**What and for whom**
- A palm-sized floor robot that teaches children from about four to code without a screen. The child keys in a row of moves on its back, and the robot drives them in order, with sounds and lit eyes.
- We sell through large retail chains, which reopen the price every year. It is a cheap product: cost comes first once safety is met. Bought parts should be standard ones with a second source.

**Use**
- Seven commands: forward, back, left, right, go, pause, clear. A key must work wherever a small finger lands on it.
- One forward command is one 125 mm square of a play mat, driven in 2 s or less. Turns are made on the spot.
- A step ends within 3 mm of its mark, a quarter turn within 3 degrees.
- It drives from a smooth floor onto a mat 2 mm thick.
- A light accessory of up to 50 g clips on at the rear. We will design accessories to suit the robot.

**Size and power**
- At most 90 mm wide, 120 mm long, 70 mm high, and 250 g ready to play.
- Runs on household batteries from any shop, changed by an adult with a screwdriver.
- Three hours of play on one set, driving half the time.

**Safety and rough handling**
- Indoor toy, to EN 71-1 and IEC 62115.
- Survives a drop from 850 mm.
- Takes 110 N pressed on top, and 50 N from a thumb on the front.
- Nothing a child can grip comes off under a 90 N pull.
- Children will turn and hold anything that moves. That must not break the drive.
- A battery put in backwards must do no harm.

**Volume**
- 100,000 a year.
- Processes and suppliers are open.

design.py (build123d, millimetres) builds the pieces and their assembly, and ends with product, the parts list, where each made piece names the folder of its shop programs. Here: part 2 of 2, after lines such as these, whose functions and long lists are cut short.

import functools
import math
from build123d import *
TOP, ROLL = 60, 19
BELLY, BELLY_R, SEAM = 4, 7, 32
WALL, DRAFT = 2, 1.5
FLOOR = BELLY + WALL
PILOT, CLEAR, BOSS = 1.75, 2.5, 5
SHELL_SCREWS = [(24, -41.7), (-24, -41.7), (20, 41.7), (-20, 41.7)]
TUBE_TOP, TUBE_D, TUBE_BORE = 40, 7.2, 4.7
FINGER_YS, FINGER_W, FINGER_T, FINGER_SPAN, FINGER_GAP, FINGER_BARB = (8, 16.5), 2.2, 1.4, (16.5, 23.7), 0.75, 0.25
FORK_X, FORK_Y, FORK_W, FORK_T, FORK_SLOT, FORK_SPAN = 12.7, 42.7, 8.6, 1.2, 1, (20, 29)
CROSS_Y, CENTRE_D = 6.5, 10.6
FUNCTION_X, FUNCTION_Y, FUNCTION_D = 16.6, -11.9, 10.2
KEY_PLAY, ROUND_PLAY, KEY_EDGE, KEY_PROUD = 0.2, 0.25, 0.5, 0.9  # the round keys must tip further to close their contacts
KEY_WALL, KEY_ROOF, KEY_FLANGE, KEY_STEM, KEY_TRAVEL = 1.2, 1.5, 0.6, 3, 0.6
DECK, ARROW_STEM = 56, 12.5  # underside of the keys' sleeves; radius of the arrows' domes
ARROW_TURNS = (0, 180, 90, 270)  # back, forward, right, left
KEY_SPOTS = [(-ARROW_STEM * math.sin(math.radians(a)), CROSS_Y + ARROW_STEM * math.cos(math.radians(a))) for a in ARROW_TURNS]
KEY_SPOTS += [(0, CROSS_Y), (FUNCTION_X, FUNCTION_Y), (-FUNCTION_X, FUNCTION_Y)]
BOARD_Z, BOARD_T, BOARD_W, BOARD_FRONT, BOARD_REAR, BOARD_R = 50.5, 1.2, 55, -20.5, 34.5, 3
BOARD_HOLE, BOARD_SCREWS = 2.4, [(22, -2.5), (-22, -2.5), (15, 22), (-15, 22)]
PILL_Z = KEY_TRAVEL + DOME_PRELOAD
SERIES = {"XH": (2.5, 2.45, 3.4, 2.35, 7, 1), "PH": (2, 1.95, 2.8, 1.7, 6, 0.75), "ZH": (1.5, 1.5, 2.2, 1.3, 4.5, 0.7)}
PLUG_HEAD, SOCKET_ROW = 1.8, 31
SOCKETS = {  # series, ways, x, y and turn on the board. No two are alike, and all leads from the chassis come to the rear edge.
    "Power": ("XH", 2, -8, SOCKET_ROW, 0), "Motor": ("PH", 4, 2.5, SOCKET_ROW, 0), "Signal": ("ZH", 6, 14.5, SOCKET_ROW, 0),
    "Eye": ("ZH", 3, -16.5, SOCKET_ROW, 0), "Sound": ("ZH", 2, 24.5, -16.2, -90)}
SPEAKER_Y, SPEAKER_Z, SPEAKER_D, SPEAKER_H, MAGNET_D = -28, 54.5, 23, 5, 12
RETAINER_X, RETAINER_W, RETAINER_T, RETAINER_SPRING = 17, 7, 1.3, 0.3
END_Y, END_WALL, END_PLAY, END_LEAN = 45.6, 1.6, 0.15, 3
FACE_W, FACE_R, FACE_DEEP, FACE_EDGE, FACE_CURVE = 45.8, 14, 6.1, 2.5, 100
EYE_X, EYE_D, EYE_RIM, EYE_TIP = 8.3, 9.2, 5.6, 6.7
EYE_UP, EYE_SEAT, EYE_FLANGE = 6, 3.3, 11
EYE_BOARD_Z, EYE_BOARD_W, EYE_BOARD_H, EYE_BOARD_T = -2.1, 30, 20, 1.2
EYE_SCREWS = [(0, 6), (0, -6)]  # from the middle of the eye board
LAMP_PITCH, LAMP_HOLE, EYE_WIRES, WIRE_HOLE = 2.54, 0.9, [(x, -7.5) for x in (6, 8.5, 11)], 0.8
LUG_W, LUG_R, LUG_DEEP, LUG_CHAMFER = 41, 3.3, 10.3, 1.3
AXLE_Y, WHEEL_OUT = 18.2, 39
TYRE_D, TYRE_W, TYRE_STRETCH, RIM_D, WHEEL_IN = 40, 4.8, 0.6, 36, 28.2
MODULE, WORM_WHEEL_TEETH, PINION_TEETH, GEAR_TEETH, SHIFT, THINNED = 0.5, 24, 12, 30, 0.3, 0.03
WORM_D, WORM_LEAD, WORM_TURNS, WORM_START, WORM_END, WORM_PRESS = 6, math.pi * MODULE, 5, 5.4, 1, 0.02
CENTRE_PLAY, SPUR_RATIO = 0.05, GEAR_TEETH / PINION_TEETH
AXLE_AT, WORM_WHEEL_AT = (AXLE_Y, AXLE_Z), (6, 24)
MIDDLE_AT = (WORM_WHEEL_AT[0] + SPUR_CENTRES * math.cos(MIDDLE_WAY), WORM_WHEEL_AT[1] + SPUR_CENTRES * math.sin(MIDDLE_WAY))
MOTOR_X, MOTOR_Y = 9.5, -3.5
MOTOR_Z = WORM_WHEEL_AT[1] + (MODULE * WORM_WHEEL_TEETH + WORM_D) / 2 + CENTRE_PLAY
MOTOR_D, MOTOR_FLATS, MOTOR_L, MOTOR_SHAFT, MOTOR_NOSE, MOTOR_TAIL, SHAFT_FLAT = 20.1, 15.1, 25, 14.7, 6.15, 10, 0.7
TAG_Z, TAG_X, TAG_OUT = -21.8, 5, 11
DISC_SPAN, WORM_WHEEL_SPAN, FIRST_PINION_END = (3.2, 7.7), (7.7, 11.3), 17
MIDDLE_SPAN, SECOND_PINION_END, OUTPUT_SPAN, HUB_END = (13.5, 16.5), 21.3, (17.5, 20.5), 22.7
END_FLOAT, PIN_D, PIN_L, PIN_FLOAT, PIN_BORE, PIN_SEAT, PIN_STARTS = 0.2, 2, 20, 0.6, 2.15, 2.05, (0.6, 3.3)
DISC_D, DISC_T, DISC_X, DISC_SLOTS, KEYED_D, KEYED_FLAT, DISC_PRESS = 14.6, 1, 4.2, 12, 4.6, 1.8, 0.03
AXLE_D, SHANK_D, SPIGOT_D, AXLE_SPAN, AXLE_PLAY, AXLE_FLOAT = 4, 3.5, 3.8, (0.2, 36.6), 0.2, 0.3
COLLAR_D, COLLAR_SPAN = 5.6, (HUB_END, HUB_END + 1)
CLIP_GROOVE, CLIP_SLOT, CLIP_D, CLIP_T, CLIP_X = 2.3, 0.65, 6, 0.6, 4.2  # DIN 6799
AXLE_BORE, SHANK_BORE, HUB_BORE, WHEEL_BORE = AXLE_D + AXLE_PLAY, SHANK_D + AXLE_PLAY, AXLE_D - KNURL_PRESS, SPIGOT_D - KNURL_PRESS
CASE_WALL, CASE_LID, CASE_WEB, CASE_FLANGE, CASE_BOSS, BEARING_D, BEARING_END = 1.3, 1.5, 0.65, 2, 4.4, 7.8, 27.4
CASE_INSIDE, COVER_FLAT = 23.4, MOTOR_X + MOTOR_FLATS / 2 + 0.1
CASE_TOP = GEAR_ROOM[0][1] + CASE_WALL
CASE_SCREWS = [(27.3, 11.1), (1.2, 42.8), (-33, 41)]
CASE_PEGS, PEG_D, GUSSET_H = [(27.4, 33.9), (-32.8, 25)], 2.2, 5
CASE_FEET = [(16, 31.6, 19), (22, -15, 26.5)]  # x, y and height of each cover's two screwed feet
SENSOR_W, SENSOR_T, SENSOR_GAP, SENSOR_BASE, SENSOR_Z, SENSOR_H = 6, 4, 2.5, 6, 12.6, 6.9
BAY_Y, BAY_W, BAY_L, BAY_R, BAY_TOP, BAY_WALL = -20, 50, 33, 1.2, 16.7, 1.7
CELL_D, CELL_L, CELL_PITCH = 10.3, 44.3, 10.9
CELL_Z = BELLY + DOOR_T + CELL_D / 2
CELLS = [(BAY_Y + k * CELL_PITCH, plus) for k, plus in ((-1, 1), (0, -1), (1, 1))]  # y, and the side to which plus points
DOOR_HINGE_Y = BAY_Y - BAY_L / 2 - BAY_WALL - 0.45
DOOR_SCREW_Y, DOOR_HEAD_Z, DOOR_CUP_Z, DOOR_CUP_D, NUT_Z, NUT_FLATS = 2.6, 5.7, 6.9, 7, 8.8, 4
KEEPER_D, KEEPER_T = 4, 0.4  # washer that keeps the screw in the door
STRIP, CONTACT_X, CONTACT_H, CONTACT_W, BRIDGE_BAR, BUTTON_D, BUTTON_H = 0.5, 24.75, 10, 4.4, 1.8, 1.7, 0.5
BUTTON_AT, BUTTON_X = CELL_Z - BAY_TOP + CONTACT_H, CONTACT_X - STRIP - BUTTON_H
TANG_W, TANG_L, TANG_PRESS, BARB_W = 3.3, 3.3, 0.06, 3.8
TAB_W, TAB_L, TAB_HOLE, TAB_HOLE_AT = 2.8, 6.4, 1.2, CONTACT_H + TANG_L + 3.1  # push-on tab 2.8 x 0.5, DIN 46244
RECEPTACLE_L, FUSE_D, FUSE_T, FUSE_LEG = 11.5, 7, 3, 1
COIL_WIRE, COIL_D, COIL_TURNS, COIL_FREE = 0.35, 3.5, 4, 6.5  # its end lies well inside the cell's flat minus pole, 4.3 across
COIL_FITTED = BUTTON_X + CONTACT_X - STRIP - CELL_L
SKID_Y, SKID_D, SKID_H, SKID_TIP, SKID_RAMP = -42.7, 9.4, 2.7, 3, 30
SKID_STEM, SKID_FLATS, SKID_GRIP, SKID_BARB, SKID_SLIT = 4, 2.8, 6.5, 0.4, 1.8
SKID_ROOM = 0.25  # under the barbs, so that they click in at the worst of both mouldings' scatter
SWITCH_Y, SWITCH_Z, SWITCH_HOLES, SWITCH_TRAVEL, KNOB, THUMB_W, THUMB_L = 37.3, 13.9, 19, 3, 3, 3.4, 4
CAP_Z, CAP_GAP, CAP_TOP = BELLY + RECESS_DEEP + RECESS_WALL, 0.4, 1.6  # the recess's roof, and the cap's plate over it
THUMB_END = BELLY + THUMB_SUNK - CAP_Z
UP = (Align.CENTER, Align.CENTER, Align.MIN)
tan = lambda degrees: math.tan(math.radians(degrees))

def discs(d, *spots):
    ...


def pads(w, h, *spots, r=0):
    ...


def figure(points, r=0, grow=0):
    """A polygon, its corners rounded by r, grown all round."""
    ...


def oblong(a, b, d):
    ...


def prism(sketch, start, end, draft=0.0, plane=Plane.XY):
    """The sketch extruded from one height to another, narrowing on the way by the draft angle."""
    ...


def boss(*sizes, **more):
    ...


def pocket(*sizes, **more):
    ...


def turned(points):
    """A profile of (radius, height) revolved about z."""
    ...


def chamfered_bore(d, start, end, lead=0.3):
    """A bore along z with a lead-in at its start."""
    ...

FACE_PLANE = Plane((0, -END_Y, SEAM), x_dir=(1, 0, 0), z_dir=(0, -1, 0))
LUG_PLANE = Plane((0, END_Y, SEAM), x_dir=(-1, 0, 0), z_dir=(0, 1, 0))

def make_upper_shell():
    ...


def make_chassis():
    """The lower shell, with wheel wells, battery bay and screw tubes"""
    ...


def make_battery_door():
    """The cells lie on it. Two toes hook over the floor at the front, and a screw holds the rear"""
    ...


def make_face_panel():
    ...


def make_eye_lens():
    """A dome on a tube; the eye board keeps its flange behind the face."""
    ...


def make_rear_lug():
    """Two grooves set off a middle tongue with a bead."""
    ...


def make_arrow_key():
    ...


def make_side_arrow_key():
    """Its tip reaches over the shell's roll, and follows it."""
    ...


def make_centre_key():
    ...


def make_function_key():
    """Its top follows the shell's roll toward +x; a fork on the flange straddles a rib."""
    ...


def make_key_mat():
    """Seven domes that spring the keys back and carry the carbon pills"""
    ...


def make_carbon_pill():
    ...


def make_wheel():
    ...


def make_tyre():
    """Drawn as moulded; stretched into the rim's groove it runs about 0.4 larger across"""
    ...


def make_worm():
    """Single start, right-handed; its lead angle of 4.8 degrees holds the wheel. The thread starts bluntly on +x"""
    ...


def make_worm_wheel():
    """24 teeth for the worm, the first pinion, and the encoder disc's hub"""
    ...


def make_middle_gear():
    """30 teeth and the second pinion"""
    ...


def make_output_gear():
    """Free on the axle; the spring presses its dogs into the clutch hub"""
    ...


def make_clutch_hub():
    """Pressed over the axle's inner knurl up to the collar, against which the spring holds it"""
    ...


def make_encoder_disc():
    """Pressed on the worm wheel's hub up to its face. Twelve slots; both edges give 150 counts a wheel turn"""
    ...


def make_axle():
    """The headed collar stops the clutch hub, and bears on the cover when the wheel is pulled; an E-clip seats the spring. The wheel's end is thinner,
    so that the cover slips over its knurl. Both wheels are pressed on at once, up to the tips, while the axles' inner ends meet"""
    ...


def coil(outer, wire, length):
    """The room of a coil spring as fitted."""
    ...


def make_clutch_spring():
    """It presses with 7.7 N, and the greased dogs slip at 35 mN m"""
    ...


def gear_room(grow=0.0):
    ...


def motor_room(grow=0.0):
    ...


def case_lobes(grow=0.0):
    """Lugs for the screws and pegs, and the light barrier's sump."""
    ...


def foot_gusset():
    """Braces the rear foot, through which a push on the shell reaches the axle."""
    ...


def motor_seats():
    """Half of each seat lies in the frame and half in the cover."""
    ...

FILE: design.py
def make_gearbox_frame():
    """A web with a tray on each side for one motor and its gears"""
    root, seat = MOTOR_X * tan(1), CLIP_X - AXLE_FLOAT
    sensor_y, sensor_end = WORM_WHEEL_AT[0], DISC_X - SENSOR_W / 2 - 0.1
    with BuildPart() as p:
        for outline in (gear_room(CASE_WALL + root), motor_room(CASE_WALL + root), *case_lobes(root)):
            boss(outline, 0, MOTOR_X, 1)
        for outline in (gear_room(), motor_room()):
            pocket(outline, MOTOR_X, CASE_WEB, 1)
        boss(pads(1.2, 12, (MOTOR_Y - 5, MOTOR_Z), (MOTOR_Y - 18, MOTOR_Z)), CASE_WEB, MOTOR_X - MOTOR_FLATS / 2 - 0.05)
        boss(discs(KEYED_D + 1.4, WORM_WHEEL_AT), CASE_WEB, DISC_SPAN[0] - END_FLOAT, 1)  # also keeps the encoder disc on its hub
        boss(discs(CASE_BOSS + 0.2, MIDDLE_AT), CASE_WEB, MIDDLE_SPAN[0] - END_FLOAT, 0.6)
        boss(discs(BEARING_D - 1, AXLE_AT), CASE_WEB, seat, 1)
        boss(pads(2, 5, (MOTOR_Y + MOTOR_SHAFT + 1.2, MOTOR_Z)), CASE_WEB, MOTOR_X + 1.8, 0.6)  # takes the worm's thrust
        add(Pos(WORM_WHEEL_AT) * chamfered_bore(PIN_SEAT, DISC_SPAN[0] - END_FLOAT, PIN_STARTS[0], 0.2), mode=Mode.SUBTRACT)  # ISO 2338 pins, 2 mm, shut in by the cover
        pocket(discs(PIN_SEAT + 0.15, MIDDLE_AT), MIDDLE_SPAN[0] - END_FLOAT, PIN_STARTS[1] + 3, 0.55)
        pocket(discs(PIN_SEAT, MIDDLE_AT), PIN_STARTS[1] + 3, PIN_STARTS[1])
        pocket(discs(1.4, MIDDLE_AT), PIN_STARTS[1], CASE_WEB, 1)
        add(Pos(AXLE_AT) * turned([(0, 0), (SHANK_BORE / 2, 0), (SHANK_BORE / 2 + 0.04, seat - 0.3), (SHANK_BORE / 2 + 0.34, seat), (0, seat)]), mode=Mode.SUBTRACT)
        pocket(discs(1.8, (CASE_SCREWS[1][0] - 2.5, CASE_SCREWS[1][1] - 2.8)), MOTOR_X, CASE_WEB, 0.6)  # cores out the corner
        pocket(discs(PILOT + 0.05, *CASE_SCREWS), MOTOR_X, CASE_WEB, 0.6)
        pocket(discs(PEG_D + 0.1, CASE_PEGS[0]), MOTOR_X, CASE_WEB, 0.6)
        pocket(oblong((CASE_PEGS[1][0] - 0.3, CASE_PEGS[1][1]), (CASE_PEGS[1][0] + 0.3, CASE_PEGS[1][1]), PEG_D + 0.1), MOTOR_X, CASE_WEB, 0.6)
        for w, z in ((SENSOR_BASE, SENSOR_Z - 0.3), (SENSOR_T, SENSOR_Z + 2.5)):  # slot for the light barrier, which goes in from below, over the disc's rim
            pocket(pads(w + 0.35, 4, (sensor_y, z)), MOTOR_X, sensor_end, 0.6)
        add(motor_seats(), mode=Mode.SUBTRACT)
        mirror(about=Plane.XY)
    return p.part


def cover_rooms():
    return prism(gear_room(), MOTOR_X, CASE_INSIDE, 1) + prism(motor_room(), MOTOR_X, COVER_FLAT, 1)


def cover_dimple():
    """Cores out the long boss behind the first pin's end."""
    return prism(discs(PIN_D + 0.2, WORM_WHEEL_AT), CASE_INSIDE + CASE_LID, PIN_STARTS[0] + PIN_L + PIN_FLOAT + 1.2, 2)


def wire_finger(y):
    """The leads slide under it from outside, past its barb, which stands closer to the cover's drafted top than the outer leads are thick."""
    (root, tip), under = FINGER_SPAN, CASE_TOP + FINGER_GAP
    side = [(CASE_TOP - 0.5, MOTOR_X), (CASE_TOP - 0.5, root), (under, root), (under + 0.06, tip - 1.2), (under + 0.06 - FINGER_BARB, tip - 0.7), (under + 0.3, tip),
            (under + FINGER_T, tip), (under + FINGER_T + 0.15, MOTOR_X)]
    with BuildPart() as p:
        boss(figure(side), y - FINGER_W, y + FINGER_W, plane=Plane.YZ)
        add(prism(pads(FINGER_W, 10, (y, under)), MOTOR_X, tip, 0.6), mode=Mode.INTERSECT)
    return p.part


def make_left_cover():
    """Closes one tray, shuts its motor in, carries the axle's outer bearing and two feet"""
    motor_top, flange = COVER_FLAT + CASE_WALL, MOTOR_X + CASE_FLANGE
    with BuildPart() as p:
        boss(gear_room(CASE_WALL), MOTOR_X, CASE_INSIDE + CASE_LID, 1)
        boss(motor_room(CASE_WALL), MOTOR_X, motor_top, 1)
        for outline in (*case_lobes(), foot_gusset()):
            boss(outline, MOTOR_X, flange)
        boss(discs(BEARING_D, AXLE_AT), CASE_INSIDE + CASE_LID, BEARING_END)
        for (x, y, z), root, reach in zip(CASE_FEET, (MOTOR_X, motor_top - 0.5), (-0.8, 0)):  # forked feet
            boss(pads(6.4 - 2 * reach, CASE_FLANGE, (y + reach, z + CASE_FLANGE / 2)), root, x + 2.8, 0.6)
            pocket(oblong((y, x), (y, x + 5), CLEAR), -z + 1, -z - CASE_FLANGE - 1, plane=Plane.XZ)
        add(cover_rooms(), mode=Mode.SUBTRACT)
        for at, start, end in zip((WORM_WHEEL_AT, MIDDLE_AT), PIN_STARTS, (FIRST_PINION_END, SECOND_PINION_END)):
            boss(discs(CASE_BOSS, at), CASE_INSIDE, end + END_FLOAT, 0.6)
            add(Pos(at) * chamfered_bore(PIN_D + 0.1, end + END_FLOAT, start + PIN_L + PIN_FLOAT), mode=Mode.SUBTRACT)
        add(cover_dimple(), mode=Mode.SUBTRACT)
        pocket(discs(COLLAR_D + 0.5, AXLE_AT), CASE_INSIDE, COLLAR_SPAN[1] + AXLE_FLOAT)
        add(Pos(AXLE_AT) * chamfered_bore(AXLE_BORE, COLLAR_SPAN[1] + AXLE_FLOAT, BEARING_END), mode=Mode.SUBTRACT)
        with Locations(*CASE_PEGS):
            add(turned([(0, MOTOR_X), (PEG_D / 2, MOTOR_X), (PEG_D / 2 - 0.03, MOTOR_X - 2.2), (PEG_D / 2 - 0.3, MOTOR_X - 2.6), (0, MOTOR_X - 2.6)]))
        boss(pads(SENSOR_BASE - 0.4, 1.3, (WORM_WHEEL_AT[0], SENSOR_Z + 0.7)), MOTOR_X, DISC_X + SENSOR_W / 2 + 0.15)  # keeps the light barrier in
        prongs = [(WORM_WHEEL_AT[0] + k * (SENSOR_BASE / 2 - 0.9), SENSOR_Z - 0.7) for k in (1, -1)]  # and these slide under it, beside its leads
        boss(pads(1.6, 1.2, *prongs), MOTOR_X, DISC_X - 1, 0.6)
        boss(pads(1.45, 1.05, *prongs), DISC_X - 1, DISC_X - 1.6, 20)
        add([wire_finger(y) for y in FINGER_YS])
        pocket(discs(CLEAR, *CASE_SCREWS), MOTOR_X, flange)
        pocket(pads(5, 2 * TAG_X + 3, (MOTOR_Y + TAG_Z, MOTOR_Z), r=1), motor_top, MOTOR_X + 5)  # window for the motor's tags
        add(motor_seats(), mode=Mode.SUBTRACT)
    return p.part


def make_right_cover():
    with BuildPart() as p:
        add(mirror(make_left_cover(), about=Plane.XZ, mode=Mode.PRIVATE))
    return p.part


# ---------------------------------------------------------------- small made pieces

def make_skid():
    """A round-tipped cone that rides up a mat's edge either way, on a split stem whose two barbs snap over the floor's boss"""
    head, r, catch, ramp = SKID_D / 2, SKID_STEM / 2, SKID_H + SKID_GRIP + SKID_ROOM, math.radians(SKID_RAMP)
    knee = (SKID_TIP * math.sin(ramp), SKID_TIP * (1 - math.cos(ramp)))
    with BuildPart() as p:
        with BuildSketch(Plane.XZ):
            with BuildLine():
                Polyline(knee, (head, knee[1] + (head - knee[0]) * tan(SKID_RAMP)), (head, SKID_H), (r, SKID_H), (r, catch),
                         (r + SKID_BARB + 0.1, catch), (r + SKID_BARB + 0.1, catch + 0.4), (r - 0.3, catch + 1.9), (0, catch + 1.9), (0, 0))
                TangentArc((0, 0), knee, tangent=(1, 0))
            make_face()
        revolve()
        pocket(oblong((0, SKID_H + SKID_SLIT / 2), (0, catch + 5), SKID_SLIT), -head, head, plane=Plane.XZ)
        pocket(pads(SKID_D, 2, (0, SKID_FLATS / 2 + 1), (0, -SKID_FLATS / 2 - 1)), SKID_H, catch + 2)  # flats, so that the barbs pass the hole
    return p.part


def make_switch_cap():
    """z = 0 lies on the roof of the belly's recess, inside which the thumb piece ends. Pushed up, its socket meets the switch's flange"""
    top = SWITCH_Z - CAP_Z - 0.15
    with BuildPart() as p:
        boss(pads(THUMB_W + 2 * SWITCH_TRAVEL + 0.2, THUMB_L + 2.6, r=1), CAP_GAP, CAP_TOP)
        boss(pads(THUMB_W, THUMB_L, r=0.6), CAP_GAP, THUMB_END, 1)
        boss(pads(KNOB + 2.4, KNOB + 2.4, r=1), CAP_TOP, top, 1)
        pocket(pads(KNOB - 0.02, KNOB - 0.02), top, CAP_TOP)
        pocket(pads(KNOB + 0.5, KNOB + 0.5), top, top - 1.5, 10)  # lead-in
        pocket(discs(1.4), CAP_TOP, THUMB_END + 1.4, 1)
    return p.part


def make_speaker_retainer():
    """A strap whose pad, drawn into the magnet, bows it and presses the speaker home"""
    with BuildPart() as p:
        boss(oblong((-RETAINER_X, 0), (RETAINER_X, 0), RETAINER_W), 0, -RETAINER_T)
        boss(discs(4), 0, RETAINER_SPRING)
        pocket(discs(CLEAR, (RETAINER_X, 0), (-RETAINER_X, 0)), 0, -RETAINER_T)
    return p.part


def contact_leg(y, tab):
    """Outline of one leg from its -y side round to +y. Its tang is tight in the bay's roof, and its barbs come out above."""
    w, barb, tip, back, end = TANG_W / 2, BARB_W / 2, TAB_W / 2, CONTACT_H + BAY_WALL + 0.15, CONTACT_H + TANG_L
    side = [(CONTACT_H, CONTACT_W / 2), (CONTACT_H, w), (back, w), (back + 0.05, barb), (back + 0.4, barb), (end, tip)]
    side += [(end + TAB_L - 0.7, tip), (end + TAB_L, tip - 0.5)] if tab else []
    return [(u, y - v) for u, v in side] + [(u, y + v) for u, v in side[::-1]]


def contact_plate(cells):
    """One leg that ends in a tab, or two legs on a bar."""
    first, last, half = cells[0], cells[-1], CONTACT_W / 2
    legs = contact_leg(first, tab=first == last)
    if first != last:
        legs += [(BRIDGE_BAR, first + half), (BRIDGE_BAR, last - half), *contact_leg(last, tab=False)]
    return [(0, first - half), *legs, (0, last + half)]


def battery_contact(cells):
    """Each leg has an embossed button, which meets a cell's pip or centres the spring at its other end"""
    button = turned([(0, 0), (BUTTON_D / 2 + BUTTON_H, 0), (BUTTON_D / 2, BUTTON_H), (0, BUTTON_H)])
    with BuildPart() as p:
        boss(figure(contact_plate(cells)), 0, STRIP)
        for y in cells:
            add(Pos(BUTTON_AT, y, STRIP) * button)
            add(Pos(BUTTON_AT, y) * button, mode=Mode.SUBTRACT)
        if len(cells) == 1:
            pocket(discs(TAB_HOLE, (TAB_HOLE_AT, cells[0])), 0, STRIP)
    return p.part


END_CELLS, BRIDGE_CELLS = [0], [-CELL_PITCH / 2, CELL_PITCH / 2]


def make_end_contact():
    return battery_contact(END_CELLS)


def make_bridge_contact():
    return battery_contact(BRIDGE_CELLS)


def make_cell_spring():
    """It presses with 2.3 to 3.5 N on cells from 43.5 to 44.5 long, and stays elastic down to the bay's ribs"""
    return coil(COIL_D, COIL_WIRE, COIL_FITTED)


def socket_pins(series, ways):
    return [((k - (ways - 1) / 2) * SERIES[series][0], 0) for k in range(ways)]


def make_main_board():
    """Key combs below; controller, motor driver, speaker stage and sockets on top"""
    with BuildPart() as p:
        boss(pads(BOARD_W, BOARD_REAR - BOARD_FRONT, (0, (BOARD_REAR + BOARD_FRONT) / 2), r=BOARD_R), 0, BOARD_T)
        pocket(discs(BOARD_HOLE, *BOARD_SCREWS), 0, BOARD_T)
        for series, ways, x, y, turn in SOCKETS.values():
            pocket(Pos(x, y) * Rot(0, 0, turn) * discs(SERIES[series][5], *socket_pins(series, ways)), 0, BOARD_T)
    return p.part


def make_eye_board():
    """Two lamps with their resistors"""
    with BuildPart() as p:
        boss(pads(EYE_BOARD_W, EYE_BOARD_H, r=2), 0, EYE_BOARD_T)
        pocket(discs(BOARD_HOLE, *EYE_SCREWS), 0, EYE_BOARD_T)
        pocket(discs(LAMP_HOLE, *[(x + k * LAMP_PITCH / 2, 0) for x in (EYE_X, -EYE_X) for k in (1, -1)]), 0, EYE_BOARD_T)
        pocket(discs(WIRE_HOLE, *EYE_WIRES), 0, EYE_BOARD_T)
    return p.part


# ---------------------------------------------------------------- bought parts

def make_motor_case():
    """Size 130: front face at z = 0, tags on the +y flat."""
    with BuildPart() as p:
        boss(discs(MOTOR_D) & pads(MOTOR_D + 1, MOTOR_FLATS), -MOTOR_L, 0)
        boss(discs(MOTOR_NOSE), 0, 1.6)
        boss(discs(MOTOR_TAIL), -MOTOR_L, -MOTOR_L - 2)
        boss(pads(0.4, 4, (TAG_X, TAG_OUT - 2), (-TAG_X, TAG_OUT - 2)), TAG_Z - 1, TAG_Z + 1)
        pocket(discs(13.4), -19, -2)
        pocket(discs(PIN_D + 0.06), -MOTOR_L - 1, 2)
    return p.part


def make_motor_rotor():
    with BuildPart() as p:
        boss(discs(PIN_D), -MOTOR_L - 0.9, MOTOR_SHAFT)
        chamfer(p.edges().sort_by(Axis.Z)[-1], 0.2)
        pocket(pads(1, PIN_D, (SHAFT_FLAT + 0.5, 0)), WORM_START - WORM_END, MOTOR_SHAFT)
        boss(discs(12.8), -18.8, -2.2)
    return p.part


def make_capacitor():
    """A ceramic disc whose two leads reach the motor's tags."""
    with BuildPart() as p:
        boss(discs(4), -0.9, 0.9, plane=Plane.XZ)
        fillet(p.edges().filter_by(GeomType.CIRCLE), 0.6)
        boss(discs(0.5), 0.2 - TAG_X, TAG_X - 0.2, plane=Plane.YZ)
    return p.part


def make_light_barrier():
    """A fork that opens to +z, its gap across x."""
    with BuildPart() as p:
        boss(pads(SENSOR_W, SENSOR_BASE), 0, 1.5)
        boss(pads(SENSOR_W, SENSOR_T), 1.5, SENSOR_H)
        pocket(pads(SENSOR_GAP, SENSOR_BASE), 3.3, SENSOR_H)
    return p.part


def make_speaker():
    """Its front lies at z = 0; the solder tags are toward -y."""
    r, magnet = SPEAKER_D / 2, MAGNET_D / 2
    with BuildPart() as p:
        add(turned([(0, -0.6), (3, -0.9), (r - 1.5, -0.3), (r - 1.5, 0), (r, 0), (r, -2.2), (magnet, -2.6), (magnet, -SPEAKER_H), (0, -SPEAKER_H)]))
        boss(pads(2, 2, (-2, -8.5), (2, -8.5)), -2, -3)
    return p.part


def make_switch_case():
    """A panel slide switch: flange at z = 0, knob downward, three lugs on top."""
    with BuildPart() as p:
        boss(pads(SWITCH_HOLES + 4, 7, r=1), 0, 0.5)
        boss(pads(14, 7), 0.5, 7)
        boss(pads(0.5, 2, (-4, 0), (0, 0), (4, 0)), 7, 10)
        pocket(discs(CLEAR, (SWITCH_HOLES / 2, 0), (-SWITCH_HOLES / 2, 0)), 0, 0.5)
        pocket(pads(KNOB + SWITCH_TRAVEL, KNOB + 0.2), 0, 0.5)
        pocket(pads(8 + SWITCH_TRAVEL, 5.2), 0.5, 3.7)
    return p.part


def make_switch_slider():
    with BuildPart() as p:
        boss(pads(8, 5), 0.55, 3.6)
        boss(pads(KNOB, KNOB), 0.55, CAP_Z + CAP_TOP - SWITCH_Z)
    return p.part


def socket_outline(series, ways, inset=0.0):
    """JST XH, PH or ZH housing; inside, a rib on one side keys the plug."""
    pitch, end, front, back, _, _ = SERIES[series]
    with BuildSketch() as s:
        add(pads((ways - 1) * pitch + 2 * (end - inset), front + back - 2 * inset, (0, (back - front) / 2)))
        if inset:
            add(pads(1.2, 0.8, (0, inset - front)), mode=Mode.SUBTRACT)
    return s.sketch


def make_socket(series, ways):
    high = SERIES[series][4]
    with BuildPart() as p:
        boss(socket_outline(series, ways), 0, high)
        pocket(socket_outline(series, ways, 0.5), 1, high)
        boss(discs(0.5, *socket_pins(series, ways)), 0, -BOARD_T - 1.2)
    return p.part


def make_plug(series, ways):
    high = SERIES[series][4]
    with BuildPart() as p:
        boss(socket_outline(series, ways, 0.49), 1, high)
        boss(socket_outline(series, ways), high, high + PLUG_HEAD)
    return p.part


def make_receptacle():
    """A sleeved push-on receptacle: its mouth at z = 0, its crimp barrel on top."""
    with BuildPart() as p:
        boss(pads(2.2, 4, r=0.6), 0, TAB_L + 1)
        boss(discs(2.2), TAB_L + 1, RECEPTACLE_L)
        pocket(pads(STRIP - 0.02, TAB_W + 0.2), 0, TAB_L + 0.2)
        pocket(discs(0.58), RECEPTACLE_L, RECEPTACLE_L - 3)
    return p.part


def make_fuse():
    """A disc between two legs; z = 0 lies at the mouth of the barrel that grips the lower one."""
    with BuildPart() as p:
        boss(discs(FUSE_D, (0, FUSE_LEG + FUSE_D / 2)), -FUSE_T / 2, FUSE_T / 2, plane=Plane.YZ)
        fillet(p.edges().filter_by(GeomType.CIRCLE), 1)
        boss(discs(0.6), -3, FUSE_D + 2 * FUSE_LEG)
    return p.part


def make_clip():
    """An E-clip that opens toward +x."""
    with BuildPart() as p:
        boss(discs(CLIP_D), 0, CLIP_T)
        pocket(discs(CLIP_GROOVE) + pads(CLIP_D, 0.85 * CLIP_GROOVE, (CLIP_D / 2, 0)), 0, CLIP_T)
    return p.part


def make_lamp():
    with BuildPart() as p:
        boss(discs(3), 0, 5.16)
        fillet(p.edges().sort_by(Axis.Z)[-1], 1.45)
        boss(discs(3.8), 0, 1)
        boss(pads(0.5, 0.5, (LAMP_PITCH / 2, 0), (-LAMP_PITCH / 2, 0)), 0, -4)
    return p.part


def make_cell():
    r = CELL_D / 2
    return turned([(0, 0), (r - 0.4, 0), (r, 0.5), (r, 42.6), (r - 0.4, 43.1), (1.85, 43.1), (1.85, CELL_L), (0, CELL_L)])


def make_pin():
    r = PIN_D / 2
    return turned([(0, 0), (r - 0.2, 0), (r, 0.2), (r, PIN_L - 0.2), (r - 0.2, PIN_L), (0, PIN_L)])


def make_screw(d, length, head_d, head_h, point):
    """Pan head with a cross recess; point is the length and end radius of its tip."""
    r, head = d / 2, head_d / 2
    with BuildPart() as p:
        add(turned([(0, -length), (point[1], -length), (r, point[0] - length), (r, 0), (head, 0), (head, 0.55 * head_h), (0.65 * head, head_h), (0, head_h)]))
        for w, h in ((d, 0.5), (0.5, d)):
            pocket(pads(w, h), head_h, head_h - 0.9)
    return p.part


def make_keeper():
    with BuildPart() as p:
        Cylinder(KEEPER_D / 2, KEEPER_T, align=UP)
        Hole(0.98)
    return p.part


def make_nut():
    with BuildPart() as p:
        with BuildSketch():
            RegularPolygon(NUT_FLATS / 2, 6, major_radius=False)
            Circle(1, mode=Mode.SUBTRACT)
        extrude(amount=1.6)
    return p.part


# ---------------------------------------------------------------- places

def bearing(a, b):
    return math.degrees(math.atan2(b[1] - a[1], b[0] - a[0]))


def meshing(turn, count, at, other_count, other_at):
    """The turn of a gear whose teeth fall into the gaps of another."""
    way = bearing(at, other_at)
    return way + 180 + 180 / other_count - (turn - way) * count / other_count


MIDDLE_TURN = meshing(0, GEAR_TEETH, AXLE_AT, PINION_TEETH, MIDDLE_AT)
WORM_WHEEL_TURN = meshing(MIDDLE_TURN, GEAR_TEETH, MIDDLE_AT, PINION_TEETH, WORM_WHEEL_AT)
SIDES = (1, -1)  # left, right


def on_axis(side, at, turn=0.0, out=0.0):
    """A piece on a cross shaft at (y, z), its own z pointing outward."""
    return Plane((side * out, *at), x_dir=(0, 1, 0), z_dir=(side, 0, 0)).location * Rot(0, 0, side * turn)


def on_motor(side):
    return Plane((side * MOTOR_X, MOTOR_Y, MOTOR_Z), x_dir=(0, 0, side), z_dir=(0, 1, 0)).location


def on_worm(side):
    """Turned so that its thread lies in a gap of the worm wheel."""
    gap_y = WORM_WHEEL_AT[0] + math.radians(90 - WORM_WHEEL_TURN - 180 / WORM_WHEEL_TEETH) * MODULE * WORM_WHEEL_TEETH / 2
    return on_motor(side) * Pos(0, 0, WORM_START) * Rot(0, 0, 90 + 90 * side - 360 * (gap_y - MOTOR_Y - WORM_START) / WORM_LEAD)


def on_bay_end(side, y):
    return Plane((side * CONTACT_X, y, BAY_TOP - CONTACT_H), x_dir=(0, 0, 1), z_dir=(-side, 0, 0)).location


def on_tab(side, up=0.0):
    """On the tab of the plus (side 1) or minus end contact."""
    return Pos(side * (CONTACT_X - STRIP / 2), BAY_Y + side * CELL_PITCH, BAY_TOP + TANG_L + up)


UPSIDE_DOWN = Rot(180, 0, 0)
BOARD_PLACE = Pos(0, 0, BOARD_Z) * Rot(0, 180, 0)
EYE_BOARD_PLACE = FACE_PLANE.location * Pos(0, EYE_UP, EYE_BOARD_Z - EYE_BOARD_T)


def on_board(name):
    _, _, x, y, turn = SOCKETS[name]
    return BOARD_PLACE * Pos(x, y, BOARD_T) * Rot(0, 0, turn)


if __name__ == "__main__":
    end_arrow, side_arrow, function_key, pill = make_arrow_key(), make_side_arrow_key(), make_function_key(), make_carbon_pill()
    lens, lamp, cell = make_eye_lens(), make_lamp(), make_cell()
    wheel, tyre, axle, spring, hub, pin = make_wheel(), make_tyre(), make_axle(), make_clutch_spring(), make_clutch_hub(), make_pin()
    worm, worm_wheel, middle_gear, output_gear, disc = make_worm(), make_worm_wheel(), make_middle_gear(), make_output_gear(), make_encoder_disc()
    motor_case, rotor, capacitor, barrier = make_motor_case(), make_motor_rotor(), make_capacitor(), make_light_barrier()
    end_contact, bridge_contact, cell_spring, receptacle, clip = make_end_contact(), make_bridge_contact(), make_cell_spring(), make_receptacle(), make_clip()
    screw, long_screw = make_screw(2.2, 6.5, 4.2, 1.8, (1.76, 0.2)), make_screw(2.2, 9.5, 4.2, 1.8, (1.76, 0.2))
    socket, plug = ({name: make(*sizes[:2]) for name, sizes in SOCKETS.items()} for make in (make_socket, make_plug))

    assembly = Compound(children=[
        Location() * make_chassis(),  # Chassis-1
        Location() * make_upper_shell(),  # Upper shell-1
        Location() * make_battery_door(),  # Battery door-1
        FACE_PLANE.location * make_face_panel(),  # Face panel-1
        *[FACE_PLANE.location * Pos(s * EYE_X, EYE_UP) * lens for s in SIDES],  # Eye lens
        EYE_BOARD_PLACE * make_eye_board(),  # Eye board-1
        *[EYE_BOARD_PLACE * Pos(s * EYE_X, 0, EYE_BOARD_T) * lamp for s in SIDES],  # Eye lamp
        LUG_PLANE.location * make_rear_lug(),  # Rear lug-1
        *[Pos(0, CROSS_Y, DECK) * Rot(0, 0, a) * end_arrow for a in ARROW_TURNS[:2]],  # Arrow key
        *[Pos(0, CROSS_Y, DECK) * Rot(0, 0, a) * side_arrow for a in ARROW_TURNS[2:]],  # Side arrow key
        Pos(0, CROSS_Y, DECK) * make_centre_key(),  # Centre key-1
        *[Pos(s * FUNCTION_X, FUNCTION_Y, DECK) * Rot(0, 0, 90 - 90 * s) * function_key for s in SIDES],  # Function key
        Pos(0, 0, BOARD_Z) * make_key_mat(),  # Key mat-1
        *[Pos(x, y, BOARD_Z + PILL_Z) * pill for x, y in KEY_SPOTS],  # Carbon pill
        BOARD_PLACE * make_main_board(),  # Main board-1
        on_board("Power") * socket["Power"],  # Power socket-1
        on_board("Power") * plug["Power"],  # Power plug-1
        on_board("Motor") * socket["Motor"],  # Motor socket-1
        on_board("Motor") * plug["Motor"],  # Motor plug-1
        on_board("Signal") * socket["Signal"],  # Signal socket-1
        on_board("Signal") * plug["Signal"],  # Signal plug-1
        on_board("Eye") * socket["Eye"],  # Eye socket-1
        on_board("Eye") * plug["Eye"],  # Eye plug-1
        on_board("Sound") * socket["Sound"],  # Sound socket-1
        on_board("Sound") * plug["Sound"],  # Sound plug-1
        Pos(0, SPEAKER_Y, SPEAKER_Z) * make_speaker(),  # Speaker-1
        Pos(0, SPEAKER_Y, SPEAKER_Z - SPEAKER_H) * make_speaker_retainer(),  # Speaker retainer-1
        on_axis(1, (0, 0)) * make_gearbox_frame(),  # Gearbox frame-1
        on_axis(1, (0, 0)) * make_left_cover(),  # Left gearbox cover-1
        on_axis(-1, (0, 0)) * make_right_cover(),  # Right gearbox cover-1
        *[on_axis(s, at, out=start) * pin for s in SIDES for at, start in zip((WORM_WHEEL_AT, MIDDLE_AT), PIN_STARTS)],  # Gear pin
        *[on_motor(s) * motor_case for s in SIDES],  # Motor case
        *[on_worm(s) * Pos(0, 0, -WORM_START) * rotor for s in SIDES],  # Motor rotor
        *[on_motor(s) * Pos(0, TAG_OUT - 1.2, TAG_Z) * capacitor for s in SIDES],  # Motor capacitor
        *[on_worm(s) * worm for s in SIDES],  # Worm
        *[on_axis(s, WORM_WHEEL_AT, WORM_WHEEL_TURN) * worm_wheel for s in SIDES],  # Worm wheel
        *[on_axis(s, WORM_WHEEL_AT, WORM_WHEEL_TURN) * disc for s in SIDES],  # Encoder disc
        *[Pos(s * DISC_X, WORM_WHEEL_AT[0], SENSOR_Z) * barrier for s in SIDES],  # Encoder sensor
        *[on_axis(s, MIDDLE_AT, MIDDLE_TURN) * middle_gear for s in SIDES],  # Middle gear
        *[on_axis(s, AXLE_AT) * output_gear for s in SIDES],  # Output gear
        *[on_axis(s, AXLE_AT) * hub for s in SIDES],  # Clutch hub
        *[on_axis(s, AXLE_AT, out=CLIP_X + CLIP_T) * spring for s in SIDES],  # Clutch spring
        *[on_axis(s, AXLE_AT, out=CLIP_X) * clip for s in SIDES],  # Axle clip
        *[on_axis(s, AXLE_AT) * axle for s in SIDES],  # Axle
        *[on_axis(s, AXLE_AT, out=WHEEL_IN) * wheel for s in SIDES],  # Wheel
        *[on_axis(s, AXLE_AT, out=WHEEL_IN + 1) * tyre for s in SIDES],  # Tyre
        Pos(0, SKID_Y) * make_skid(),  # Skid-1
        Pos(0, SWITCH_Y, SWITCH_Z) * make_switch_case(),  # Power switch-1
        Pos(SWITCH_TRAVEL / 2, SWITCH_Y, SWITCH_Z) * make_switch_slider(),  # Switch slider-1
        Pos(SWITCH_TRAVEL / 2, SWITCH_Y, CAP_Z) * make_switch_cap(),  # Switch cap-1
        *[on_bay_end(s, BAY_Y + s * CELL_PITCH) * end_contact for s in SIDES],  # End contact
        *[on_bay_end(s, BAY_Y - s * CELL_PITCH / 2) * bridge_contact for s in SIDES],  # Bridge contact
        *[on_bay_end(-plus, y) * Pos(BUTTON_AT, 0, STRIP) * cell_spring for y, plus in CELLS],  # Cell spring
        *[on_tab(s) * receptacle for s in SIDES],  # Lead receptacle
        on_tab(1, RECEPTACLE_L) * make_fuse(),  # Fuse-1
        *[Pos(plus * (BUTTON_X - CELL_L), y, CELL_Z) * Rot(0, 90 * plus, 0) * cell for y, plus in CELLS],  # Cell
        Pos(0, DOOR_SCREW_Y, NUT_Z) * make_nut(),  # Door nut-1
        Pos(0, DOOR_SCREW_Y, DOOR_CUP_Z) * make_keeper(),  # Screw keeper-1
        Pos(0, DOOR_SCREW_Y, DOOR_HEAD_Z) * UPSIDE_DOWN * make_screw(2, 5, 4, 1.6, (0.24, 0.75)),  # Door screw-1
        *[Pos(x, y, TUBE_TOP - WALL) * UPSIDE_DOWN * long_screw for x, y in SHELL_SCREWS],  # Shell screw
        *[on_axis(s, at, out=MOTOR_X + CASE_FLANGE) * long_screw for s in SIDES for at in CASE_SCREWS],  # Cover screw
        *[Pos(s * x, y, z + CASE_FLANGE) * long_screw for s in SIDES for x, y, z in CASE_FEET],  # Foot screw
        *[Pos(s * SWITCH_HOLES / 2, SWITCH_Y, SWITCH_Z + 0.5) * screw for s in SIDES],  # Switch screw
        *[Pos(x, y, BOARD_Z - BOARD_T) * UPSIDE_DOWN * screw for x, y in BOARD_SCREWS],  # Board screw

        *[Pos(s * RETAINER_X, SPEAKER_Y, SPEAKER_Z - SPEAKER_H - RETAINER_T) * UPSIDE_DOWN * long_screw for s in SIDES],  # Retainer screw
        *[EYE_BOARD_PLACE * Pos(x, y) * UPSIDE_DOWN * screw for x, y in EYE_SCREWS],  # Eye screw
    ])

    YELLOW, GREY, WHITE, BLACK = "#ffdd2e plastic", "#9c9c9c plastic", "#ececec plastic", "#1c1d1f plastic"
    made = lambda folder, material, finish, **more: {"folder": folder, "material": material, "finish": finish, **more}
    bought = lambda name, material, finish, grams: {"bought": name, "material": material, "finish": finish, "grams": grams}
    copies = lambda name, count: [f"{name}-{k + 1}" for k in range(count)]
    put = lambda names, way, travel: {"put": [names] if isinstance(names, str) else names, "from": way, "travel": travel}
    ABOVE, BELOW, FRONT, REAR = [0, 0, 1], [0, 0, -1], [0, -1, 0], [0, 1, 0]
    HANDS = list(zip(("left", "right"), (1, 2), SIDES))
    KEYS = dict(zip(("back key", "forward key", "right key", "left key", "go key", "pause key", "clear key"),
                    copies("Arrow key", 2) + copies("Side arrow key", 2) + ["Centre key-1"] + copies("Function key", 2)))
    LEADS = [(f"{name} socket-1", f"{name} plug-1") for name in SOCKETS]
    SPRUNG = list(zip(copies("Cell spring", 3), ("End contact-2", "Bridge contact-1", "Bridge contact-2")))
    MOTOR = "brushed DC motor 130, 4.5 V 1 W, 7500 rpm, long D-shaft"
    SWITCH = "slide switch SPDT, 2 A at 6 V DC, holes 19 apart"
    STEP = 125  # mm for one forward key
    QUARTER_TURN = round(90 * 2 * (WHEEL_IN + 1 + TYRE_W / 2) / TYRE_D)  # degrees at each wheel

    def plug_end(name, way):
        """Where one wire enters its plug."""
        series, ways = SOCKETS[name][:2]
        return list((on_board(name) * Pos(socket_pins(series, ways)[way][0], -0.5, SERIES[series][4] + PLUG_HEAD)).position)

    def wire(d, colour, *points):
        return {"d": d, "finish": f"{colour} plastic", "through": [["body", list(at), list(way)] for at, way in points]}

    def under_fingers(x):
        return [((x, y, CASE_TOP + 0.3), REAR) for y in FINGER_YS]

    def down_behind(x):
        """From the fingers down the gearbox's back."""
        return [((x, FINGER_YS[1] + 4.5, CASE_TOP), (0, 1, -0.4)), ((0.8 * x, 30, 32), (-0.02 * x, 0.7, -0.7))]

    def to_plug(x, name, way):
        """A lead's slack: a loop up through the hollow of the lug, and a bight under its plug."""
        end = plug_end(name, way)
        return [((x, 53, 33), ABOVE), ((x, 53, 38.5), ABOVE), ((x, 48, 43.5), FRONT), ((x, 43, 38.5), BELOW),
                (((x + end[0]) / 2, 37, 31.5), (0.08 * (end[0] - x), -1, 0)), (end, ABOVE)]

    def through_fork(s, level, name, way):
        return [((s * FORK_X, FORK_Y + k, FORK_SPAN[0] + 0.5 + 0.95 * level), REAR) for k in (-1.5, 1.5)] + to_plug(s * (FORK_X - 1.3 * level), name, way)

    def press(key):
        return [{"move": {key: -KEY_TRAVEL}, "seconds": 0.15}, {"move": {key: 0}, "seconds": 0.15}]

    def gear_train(n, s):
        """One side of the gearbox, loaded from the web outward."""
        out, inward = [s, 0, 0], [-s, 0, 0]
        return [put(copies("Gear pin", 4)[2 * n - 2:2 * n], out, 30),
                {"group": f"counter {n}", "steps": [{"put": [f"Worm wheel-{n}"]}, put(f"Encoder disc-{n}", inward, 10)]},
                put(f"@counter {n}", out, 30), put(f"Encoder sensor-{n}", BELOW, 15),
                {"group": f"motor {n}", "steps": [{"put": [f"Motor case-{n}", f"Motor rotor-{n}"]}, put(f"Worm-{n}", REAR, 20), put(f"Motor capacitor-{n}", out, 10)]},
                put(f"@motor {n}", out, 30), put(f"Middle gear-{n}", out, 20),
                {"group": f"axle {n}", "steps": [{"put": [f"Axle-{n}"]}, *[put(f"{piece}-{n}", inward, 30) for piece in ("Clutch hub", "Output gear", "Clutch spring")],
                                                 put(f"Axle clip-{n}", FRONT, 10)]},
                {"put": [f"@axle {n}"], "path": [[6 * s, 0, 0], [0, 0, -0.8], [24 * s, 0, 0]]},  # held low while its clip passes the middle gear
                put(("Left", "Right")[n - 1] + " gearbox cover-1", out, 35), put(copies("Cover screw", 6)[3 * n - 3:3 * n], out, 20)]

    LUG_TOP = SWITCH_Z + 10
    product = {
        "name": "Screenless coding robot, a two-wheeled toy for children",
        "yearly": 100000,
        "pieces": {
            "Chassis": made("chassis", "ABS", YELLOW),
            "Upper shell": made("upper_shell", "ABS", YELLOW),
            "Battery door": made("battery_door", "ABS", YELLOW),
            "Face panel": made("face_panel", "ABS", BLACK),
            "Eye lens": made("eye_lens", "PC", "#17a9dc plastic"),
            "Rear lug": made("rear_lug", "ABS", YELLOW),
            "Arrow key": made("arrow_key", "ABS", GREY),
            "Side arrow key": made("side_arrow_key", "ABS", GREY),
            "Centre key": made("centre_key", "ABS", GREY),
            "Function key": made("function_key", "ABS", GREY),
            "Key mat": made("key_mat", "silicone", "#d8dad6 plastic"),
            "Speaker retainer": made("speaker_retainer", "ABS", WHITE, flexible=True),
            "Gearbox frame": made("gearbox_frame", "PA6", WHITE),
            "Left gearbox cover": made("left_cover", "PA6", WHITE),
            "Right gearbox cover": made("right_cover", "PA6", WHITE),
            "Worm": made("worm", "acetal (POM)", "white plastic"),
            "Worm wheel": made("worm_wheel", "PA6", "#e6dfc6 plastic"),
            "Middle gear": made("middle_gear", "acetal (POM)", "white plastic"),
            "Output gear": made("output_gear", "PA6", "#e6dfc6 plastic"),
            "Clutch hub": made("clutch_hub", "acetal (POM)", "white plastic"),
            "Encoder disc": made("encoder_disc", "acetal (POM)", BLACK),
            "Axle": made("axle", "cold-heading steel C10C", "nickel"),
            "Clutch spring": made("clutch_spring", "spring steel", "steel"),
            "Wheel": made("wheel", "ABS", WHITE),
            "Tyre": made("tyre", "TPE", "#dedede plastic"),
            "Skid": made("skid", "acetal (POM)", "white plastic"),
            "Switch cap": made("switch_cap", "ABS", GREY),
            "End contact": made("end_contact", "steel DC01", "nickel"),
            "Bridge contact": made("bridge_contact", "steel DC01", "nickel"),
            "Cell spring": made("cell_spring", "spring steel", "nickel"),
            "Main board": made("main_board", "FR4", "green plastic"),
            "Eye board": made("eye_board", "FR4", "green plastic"),
            "Motor case": bought(MOTOR, "steel", "zinc steel", 12.5),
            "Motor rotor": bought(MOTOR, "steel", "steel", 4.5),
            "Motor capacitor": bought("ceramic suppression capacitor 100 nF 50 V", "ceramic", "#d08a2c plastic", 0.1),
            "Encoder sensor": bought("slotted photo-interrupter, 2.5 mm gap, with lamp resistor and three leads", "plastic", BLACK, 0.3),
            "Speaker": bought("speaker 23 mm, 16 ohm 0.5 W", "steel", "blackened steel", 3.5),
            "Power switch": bought(SWITCH, "steel", "zinc steel", 1.5),
            "Switch slider": bought(SWITCH, "plastic", BLACK, 0.2),
            "Carbon pill": bought("conductive carbon pill 3.5 x 0.4", "rubber", "black rubber", 0.01),
            "Power socket": bought("JST XH header B2B-XH-A, 3 A", "plastic", "white plastic", 0.2),
            "Power plug": bought("JST XH plug XHP-2, 3 A", "plastic", "white plastic", 0.2),
            "Motor socket": bought("JST PH header B4B-PH-K, 2 A", "plastic", "white plastic", 0.2),
            "Motor plug": bought("JST PH plug PHR-4, 2 A", "plastic", "white plastic", 0.2),
            "Signal socket": bought("JST ZH header B6B-ZR, 1 A", "plastic", "white plastic", 0.15),
            "Signal plug": bought("JST ZH plug ZHR-6, 1 A", "plastic", "white plastic", 0.15),
            "Eye socket": bought("JST ZH header B3B-ZR, 1 A", "plastic", "white plastic", 0.1),
            "Eye plug": bought("JST ZH plug ZHR-3, 1 A", "plastic", "white plastic", 0.1),
            "Sound socket": bought("JST ZH header B2B-ZR, 1 A", "plastic", "white plastic", 0.1),
            "Sound plug": bought("JST ZH plug ZHR-2, 1 A", "plastic", "white plastic", 0.1),
            "Lead receptacle": bought("push-on receptacle 2.8 x 0.5, sleeved, 3 A", "brass", "zinc steel", 0.25),
            "Fuse": bought("resettable PTC fuse, 1.1 A hold, 16 V, with sleeved legs", "plastic", "#d9a520 plastic", 0.3),
            "Axle clip": {"bought": "DIN6799 2.3"},
            "Eye lamp": {"bought": "LED 3"},
            "Cell": {"bought": "CELL AAA", "grams": 11.5},
            "Gear pin": {"bought": "ISO2338 2x20"},
            "Screw keeper": bought("nylon retaining washer for M2 screws, 4 x 0.4", "PA6", "white plastic", 0.01),
            "Door nut": {"bought": "ISO4032 M2"},
            "Door screw": {"bought": "ISO7045 M2x5"},
            **{f"{place} screw": {"bought": "TAPPING 2.2x9.5"} for place in ("Shell", "Cover", "Foot", "Retainer")},
            **{f"{place} screw": {"bought": "TAPPING 2.2x6.5"} for place in ("Switch", "Board", "Eye")},
        },
        # The output gear is free on its axle, and turns with the wheel until the clutch slips at the peak torque
        "bodies": {
            "body": ["Chassis-1"],
            **{f"{hand} wheel": [f"{piece}-{n}" for piece in ("Wheel", "Tyre", "Axle", "Axle clip", "Clutch hub", "Clutch spring", "Output gear")] for hand, n, _ in HANDS},
            **{f"{hand} middle gear": [f"Middle gear-{n}"] for hand, n, _ in HANDS},
            **{f"{hand} worm wheel": [f"Worm wheel-{n}", f"Encoder disc-{n}"] for hand, n, _ in HANDS},
            **{f"{hand} rotor": [f"Motor rotor-{n}", f"Worm-{n}"] for hand, n, _ in HANDS},
            **{key: [copy] for key, copy in KEYS.items()},
            "power": ["Switch slider-1", "Switch cap-1"],
        },
        # The worms, the encoder discs and the switch cap are only lightly pressed: flats carry their loads, and their neighbours shut them in.
        # The contacts hold by their barbs too, the plugs by their housings' friction lock, and the tyres by their stretch
        # The cells lie on the door, and the springs grip their ends
        "joins": [
            *[[f"{a}-{n}", f"{b}-{n}", "press"] for n in (1, 2) for a, b in (("Wheel", "Axle"), ("Clutch hub", "Axle"), ("Tyre", "Wheel"), ("Worm", "Motor rotor"),
                                                                          ("Encoder disc", "Worm wheel"), ("Lead receptacle", "End contact"))],
            *[[f"Axle clip-{n}", f"Axle-{n}", "snap"] for n in (1, 2)],
            *[[spring, contact, "solder"] for spring, contact in SPRUNG], ["Fuse-1", "Lead receptacle-1", "crimp"],
            *[[f"Motor capacitor-{n}", f"Motor case-{n}", "solder"] for n in (1, 2)],
            *[[copy, "Chassis-1", "press"] for copy in copies("End contact", 2) + copies("Bridge contact", 2) + ["Door nut-1"]],
            *[["Key mat-1", copy, "overmould"] for copy in copies("Carbon pill", 7)],
            *[[copy, "Eye board-1", "solder"] for copy in copies("Eye lamp", 2)],
            *[join for socket, plug in LEADS for join in ([socket, "Main board-1", "solder"], [plug, socket, "press"])],
            *[[copy, "Battery door-1", "rests"] for copy in copies("Cell", 3)],
            ["Screw keeper-1", "Door screw-1", "press"], ["Skid-1", "Chassis-1", "snap"], ["Switch cap-1", "Switch slider-1", "press"],
        ],
        "joints": [
            *[{"name": f"{hand} {name}", "type": "hinge", "on": "body", "moves": f"{hand} {name}", "at": [s * x, *at], "axis": [1, 0, 0]}
              for hand, _, s in HANDS for name, x, at in (("wheel", CASE_INSIDE, AXLE_AT), ("middle gear", MIDDLE_SPAN[1], MIDDLE_AT), ("worm wheel", MOTOR_X, WORM_WHEEL_AT))],
            *[{"name": f"{hand} rotor", "type": "hinge", "on": "body", "moves": f"{hand} rotor", "at": [s * MOTOR_X, MOTOR_Y, MOTOR_Z], "axis": [0, 1, 0]} for hand, _, s in HANDS],
            *[{"name": key, "type": "slide", "on": "body", "moves": key, "at": [*at, DECK], "axis": [0, 0, 1], "range": [-KEY_TRAVEL, 0], "holds_by": [copy, "Key mat-1"]}
              for (key, copy), at in zip(KEYS.items(), KEY_SPOTS)],
            {"name": "power", "type": "slide", "on": "body", "moves": "power", "at": [0, SWITCH_Y, SWITCH_Z], "axis": [1, 0, 0], "range": [-SWITCH_TRAVEL, 0],
             "holds_by": ["Switch slider-1", "Power switch-1"]},
        ],
        # A key's stroke ends when the pill under its dome lands on the board
        "stops": [
            *[{"joint": key, "at": at, "between": [copy, other]} for key, copy in KEYS.items() for at, other in ((0, "Upper shell-1"), (-KEY_TRAVEL, "Key mat-1"))],
            *[{"joint": "power", "at": at, "between": ["Switch slider-1", "Power switch-1"]} for at in (0, -SWITCH_TRAVEL)],
        ],
        "bends": [["Key mat-1", copy] for copy in KEYS.values()],
        "couples": [couple for hand, n, _ in HANDS for couple in (
            {"follows": f"{hand} middle gear", "drive": f"{hand} wheel", "ratio": -SPUR_RATIO, "between": [f"Middle gear-{n}", f"Output gear-{n}"]},
            {"follows": f"{hand} worm wheel", "drive": f"{hand} middle gear", "ratio": -SPUR_RATIO, "between": [f"Worm wheel-{n}", f"Middle gear-{n}"]},
            {"follows": f"{hand} rotor", "drive": f"{hand} worm wheel", "ratio": WORM_WHEEL_TEETH, "between": [f"Worm-{n}", f"Worm wheel-{n}"]})],
        # 0.45 mN m x 150 x 0.3 gives the rated torque. The clutch slips at the peak, three times what the tyres pass to the floor.
        "drives": [{"joint": f"{hand} wheel", "by": [f"Motor case-{n}", f"Motor rotor-{n}"], "rated": 0.02, "peak": 0.035, "speed": 300, "brake": False} for hand, n, _ in HANDS],
        "rolls": {"along": FRONT, "wheels": [[f"{hand} wheel", f"Tyre-{n}"] for hand, n, _ in HANDS]},
        # Motor rail: 4.5 V from three AAA cells, 1.2 A at most. The resettable fuse sits on the plus contact; the lead runs through the slide switch to J1 (3 A),
        # and Q1 blocks if the two leads are swapped. Controller rail: 3 mA at 5 MHz, good down to 1.8 V, behind the diode D2 with 47 uF of its own.
        # Left and right motor (0.2 A running, 0.25 A with the clutch slipping): the two bridges of the DRV8847, four wires to J2 (2 A). The driver holds
        # each to 0.35 A at start and stall, where its 4 ohms would draw 1.1 A, and lets go under 2.5 V: half-used cells then keep the rail at 2.8 V.
        # Left and right encoder sensor (10 mA each, from the motor rail, switched by Q2): controller inputs, six wires to J3.
        # Eye board (2 x 10 mA, from the motor rail): two controller outputs, three wires to J4. Speaker (0.2 A): transistor Q3, two wires to J5.
        # The seven keys close combs on the main board. The slide switch cuts the drives; a toy has no other stop, no brake and no fan.
        # The leads lie under the covers' fingers and in the chassis's forks, clear of lip and screw tubes. Past the forks each has 60 mm, stowed in the lug.
        "cables": [
            wire(1, "red", (on_tab(1, RECEPTACLE_L + FUSE_D + 2 * FUSE_LEG).position, ABOVE), ((23.8, -3.5, 45.2), (-0.2, 1, -0.05)), *under_fingers(22.2), *down_behind(22.2),
                 ((8.5, 36, 29.5), (-1, 0.3, 0)), ((4, SWITCH_Y, LUG_TOP), BELOW)),
            wire(1, "red", ((0, SWITCH_Y, LUG_TOP), ABOVE), ((0, 42.3, 29), REAR), *to_plug(0, "Power", 0)),
            wire(1, "black", (on_tab(-1, RECEPTACLE_L).position, ABOVE), ((-26.5, -26, 36.4), (-0.2, 1, 0)), ((-25.5, -12, 35.5), (0.3, 1, 0.2)), ((-22.4, -1, 41), REAR),
                 *under_fingers(-22.2), *down_behind(-22.2), *through_fork(-1, 5, "Power", 1)),
            *[wire(1, colour, ((s * (MOTOR_X + TAG_OUT), MOTOR_Y + TAG_Z, MOTOR_Z + up * TAG_X), (s, 0.4, 0)), ((s * 23.4, -20.5, 35.2 + 2.6 * up), (0, 1, 0.5 - 0.5 * up)),
                   ((s * (21.2 - 0.5 * up), -11, 38.2 + 1.2 * up), (0, 1, 0.3)), ((s * (20.6 - 0.5 * up), -1, 41), REAR), *under_fingers(s * (20.6 - 0.5 * up)), *down_behind(s * (20.6 - 0.5 * up)),
                   *through_fork(s, 5 + 1.5 * s - 0.5 * up, "Motor", 2 * (n - 1) + (up < 0)))
              for _, n, s in HANDS for colour, up in (("red", 1), ("blue", -1))],
            *[wire(0.8, colour, ((s * (DISC_X + k), WORM_WHEEL_AT[0], SENSOR_Z), BELOW), ((s * (5.5 + k), 10.5 - 0.3 * k, 8.4), (s * 0.3, 1, -0.2)),
                   ((s * (16 + 0.7 * k), 21.5 - 0.7 * k, 7.8), (s, 1, 0)), ((s * (21.5 + k), 31, 13), (0, 0.7, 0.7)), ((s * 16.5, 36.6 + 0.2 * k, 19 + k), (-s, 0.3, 0.4)),
                   *through_fork(s, 1 + k, "Signal", 2 * (1 + k) + n - 1))
              for _, n, s in HANDS for k, colour in ((-1, "orange"), (0, "brown"), (1, "grey"))],
            *[wire(0.8, colour, ((x, -END_Y - EYE_BOARD_Z + EYE_BOARD_T, SEAM + EYE_UP + y), REAR), ((14 + k, -36.5 - 0.6 * k, 33), (1, 0.4, 0.6)),
                   ((20, -28, 43.8 - 0.9 * k), REAR), ((19.6, -4, 43.8 - 0.9 * k), REAR), *under_fingers(17.3 + 0.9 * k), *down_behind(17.3 + 0.9 * k), *through_fork(1, 3 + k, "Eye", k))
              for k, (colour, (x, y)) in enumerate(zip(("yellow", "red", "white"), EYE_WIRES))],
            *[wire(0.8, colour, ((4 * k - 2, SPEAKER_Y - 8.7, SPEAKER_Z - 3), BELOW), ((-8, -37 - k, 47.2), (-1, 0, 0)), ((-22.5 - k, -29, 42 + k), (-0.3, 1, -0.4)),
                   ((-24, -20.2 - 1.2 * k, 37.8 + 0.9 * k), REAR), (plug_end("Sound", k), ABOVE)) for k, colour in enumerate(("green", "white"))],
        ],
        # The pills go into the mat in its mould. Motors, sensors, switch and eye board come with their leads; the battery's two are pushed onto the tabs
        # The clutch's dogs and bore are greased before the output gear goes on, and the teeth before the cover.
        # The four rear plugs go in while the top stands open over the lug like a lid, its row of sockets facing forward.
        # The door's screw and its keeper are fitted to the door first, and go on with it
        "order": [
            {"put": ["Chassis-1"]},
            *[step for (spring, contact), (_, plus) in zip(SPRUNG, CELLS) for step in (
                {"group": spring, "steps": [{"put": [contact]}, put(spring, [plus, 0, 0], 10)]}, put(f"@{spring}", BELOW, 28))],
            put("End contact-1", BELOW, 28), put("Door nut-1", ABOVE, 40), put("Skid-1", BELOW, 15),
            {"group": "switch", "steps": [{"put": ["Power switch-1", "Switch slider-1"]}, put("Switch cap-1", BELOW, 10)]},
            put("@switch", ABOVE, 45), put(copies("Switch screw", 2), ABOVE, 40),
            {"group": "gearbox", "steps": [{"put": ["Gearbox frame-1"]}, *[step for _, n, s in HANDS for step in gear_train(n, s)]]},
            put("@gearbox", ABOVE, 45), put(copies("Foot screw", 4), ABOVE, 35),
            {"group": "plus lead", "steps": [{"put": ["Lead receptacle-1"]}, put("Fuse-1", ABOVE, 10)]}, put("@plus lead", ABOVE, 30), put("Lead receptacle-2", ABOVE, 30),
            *[step for _, n, s in HANDS for step in ({"group": f"wheel {n}", "steps": [{"put": [f"Wheel-{n}"]}, put(f"Tyre-{n}", [-s, 0, 0], 10)]}, put(f"@wheel {n}", [s, 0, 0], 15))],
            {"group": "face", "steps": [
                {"put": ["Face panel-1"]}, put(copies("Eye lens", 2), REAR, 15),
                {"group": "eyes", "steps": [{"put": ["Eye board-1"]}, put(copies("Eye lamp", 2), FRONT, 10)]},
                put("@eyes", REAR, 15), put(copies("Eye screw", 2), REAR, 15)]},
            put("@face", ABOVE, 40), put("Rear lug-1", ABOVE, 40),
            {"group": "top", "steps": [
                {"put": ["Upper shell-1"]}, put(list(KEYS.values()), BELOW, 35),
                put("Speaker-1", BELOW, 30), put("Speaker retainer-1", BELOW, 30), put(copies("Retainer screw", 2), BELOW, 30),
                {"group": "mat", "steps": [{"put": ["Key mat-1"]}, put(copies("Carbon pill", 7), BELOW, 5)]}, put("@mat", BELOW, 30),
                {"group": "board", "steps": [{"put": ["Main board-1"]}, put([socket for socket, _ in LEADS], BELOW, 10)]},
                put("@board", BELOW, 30), put(copies("Board screw", 4), BELOW, 30), put([plug for _, plug in LEADS], BELOW, 20)]},
            put("@top", ABOVE, 30), put(copies("Shell screw", 4), BELOW, 50),
            put(copies("Cell", 3), BELOW, 20), put("Screw keeper-1", BELOW, 10),
            {"put": ["Battery door-1"], "turn": {"at": [0, DOOR_HINGE_Y, FLOOR], "axis": [1, 0, 0], "angle": -15}, "path": [[0, 2, -0.5], [0, 0, -15]]},
            put("Door screw-1", BELOW, 15),
        ],
        "show": [
            {"light": True, "seconds": 0.4}, *press("forward key"), *press("left key"), *press("right key"), *press("back key"), *press("go key"),
            {"move": {"roll": STEP}, "seconds": 1.3, "steady": True},
            {"move": {"left wheel": -QUARTER_TURN, "right wheel": QUARTER_TURN}, "seconds": 0.7},
            {"move": {"left wheel": 0, "right wheel": 0}, "seconds": 0.7},
            {"move": {"roll": 0}, "seconds": 1.3, "steady": True}, *press("pause key"), *press("clear key"),
        ],
        "carries": [{"on": ["Rear lug-1"], "newtons": 0.5}],  # a clip-on accessory of 50 g
        # The loads last seconds: the compression and pull tests of EN 71-1, and a child's thumb.
        "spec": {"size": [2 * WHEEL_OUT, 2 * END_Y + EYE_TIP + LUG_DEEP, TOP + KEY_PROUD], "grams": 223, "volts": 4.5, "watts": 2, "run_hours": 3, "use": "toy, indoor", "drop_mm": 850,
                 "loads": [{"on": "Upper shell-1", "newtons": 110, "way": BELOW, "at": [0, 29, TOP]},
                           {"on": "Rear lug-1", "newtons": 90, "way": REAR, "at": [LUG_W / 4, END_Y + LUG_DEEP, SEAM]},
                           {"on": "Wheel-1", "newtons": 90, "way": [1, 0, 0], "at": [WHEEL_OUT, *AXLE_AT]},
                           {"on": "Face panel-1", "newtons": 50, "way": REAR, "at": [0, -END_Y - FACE_DEEP, SEAM]}]},
    }
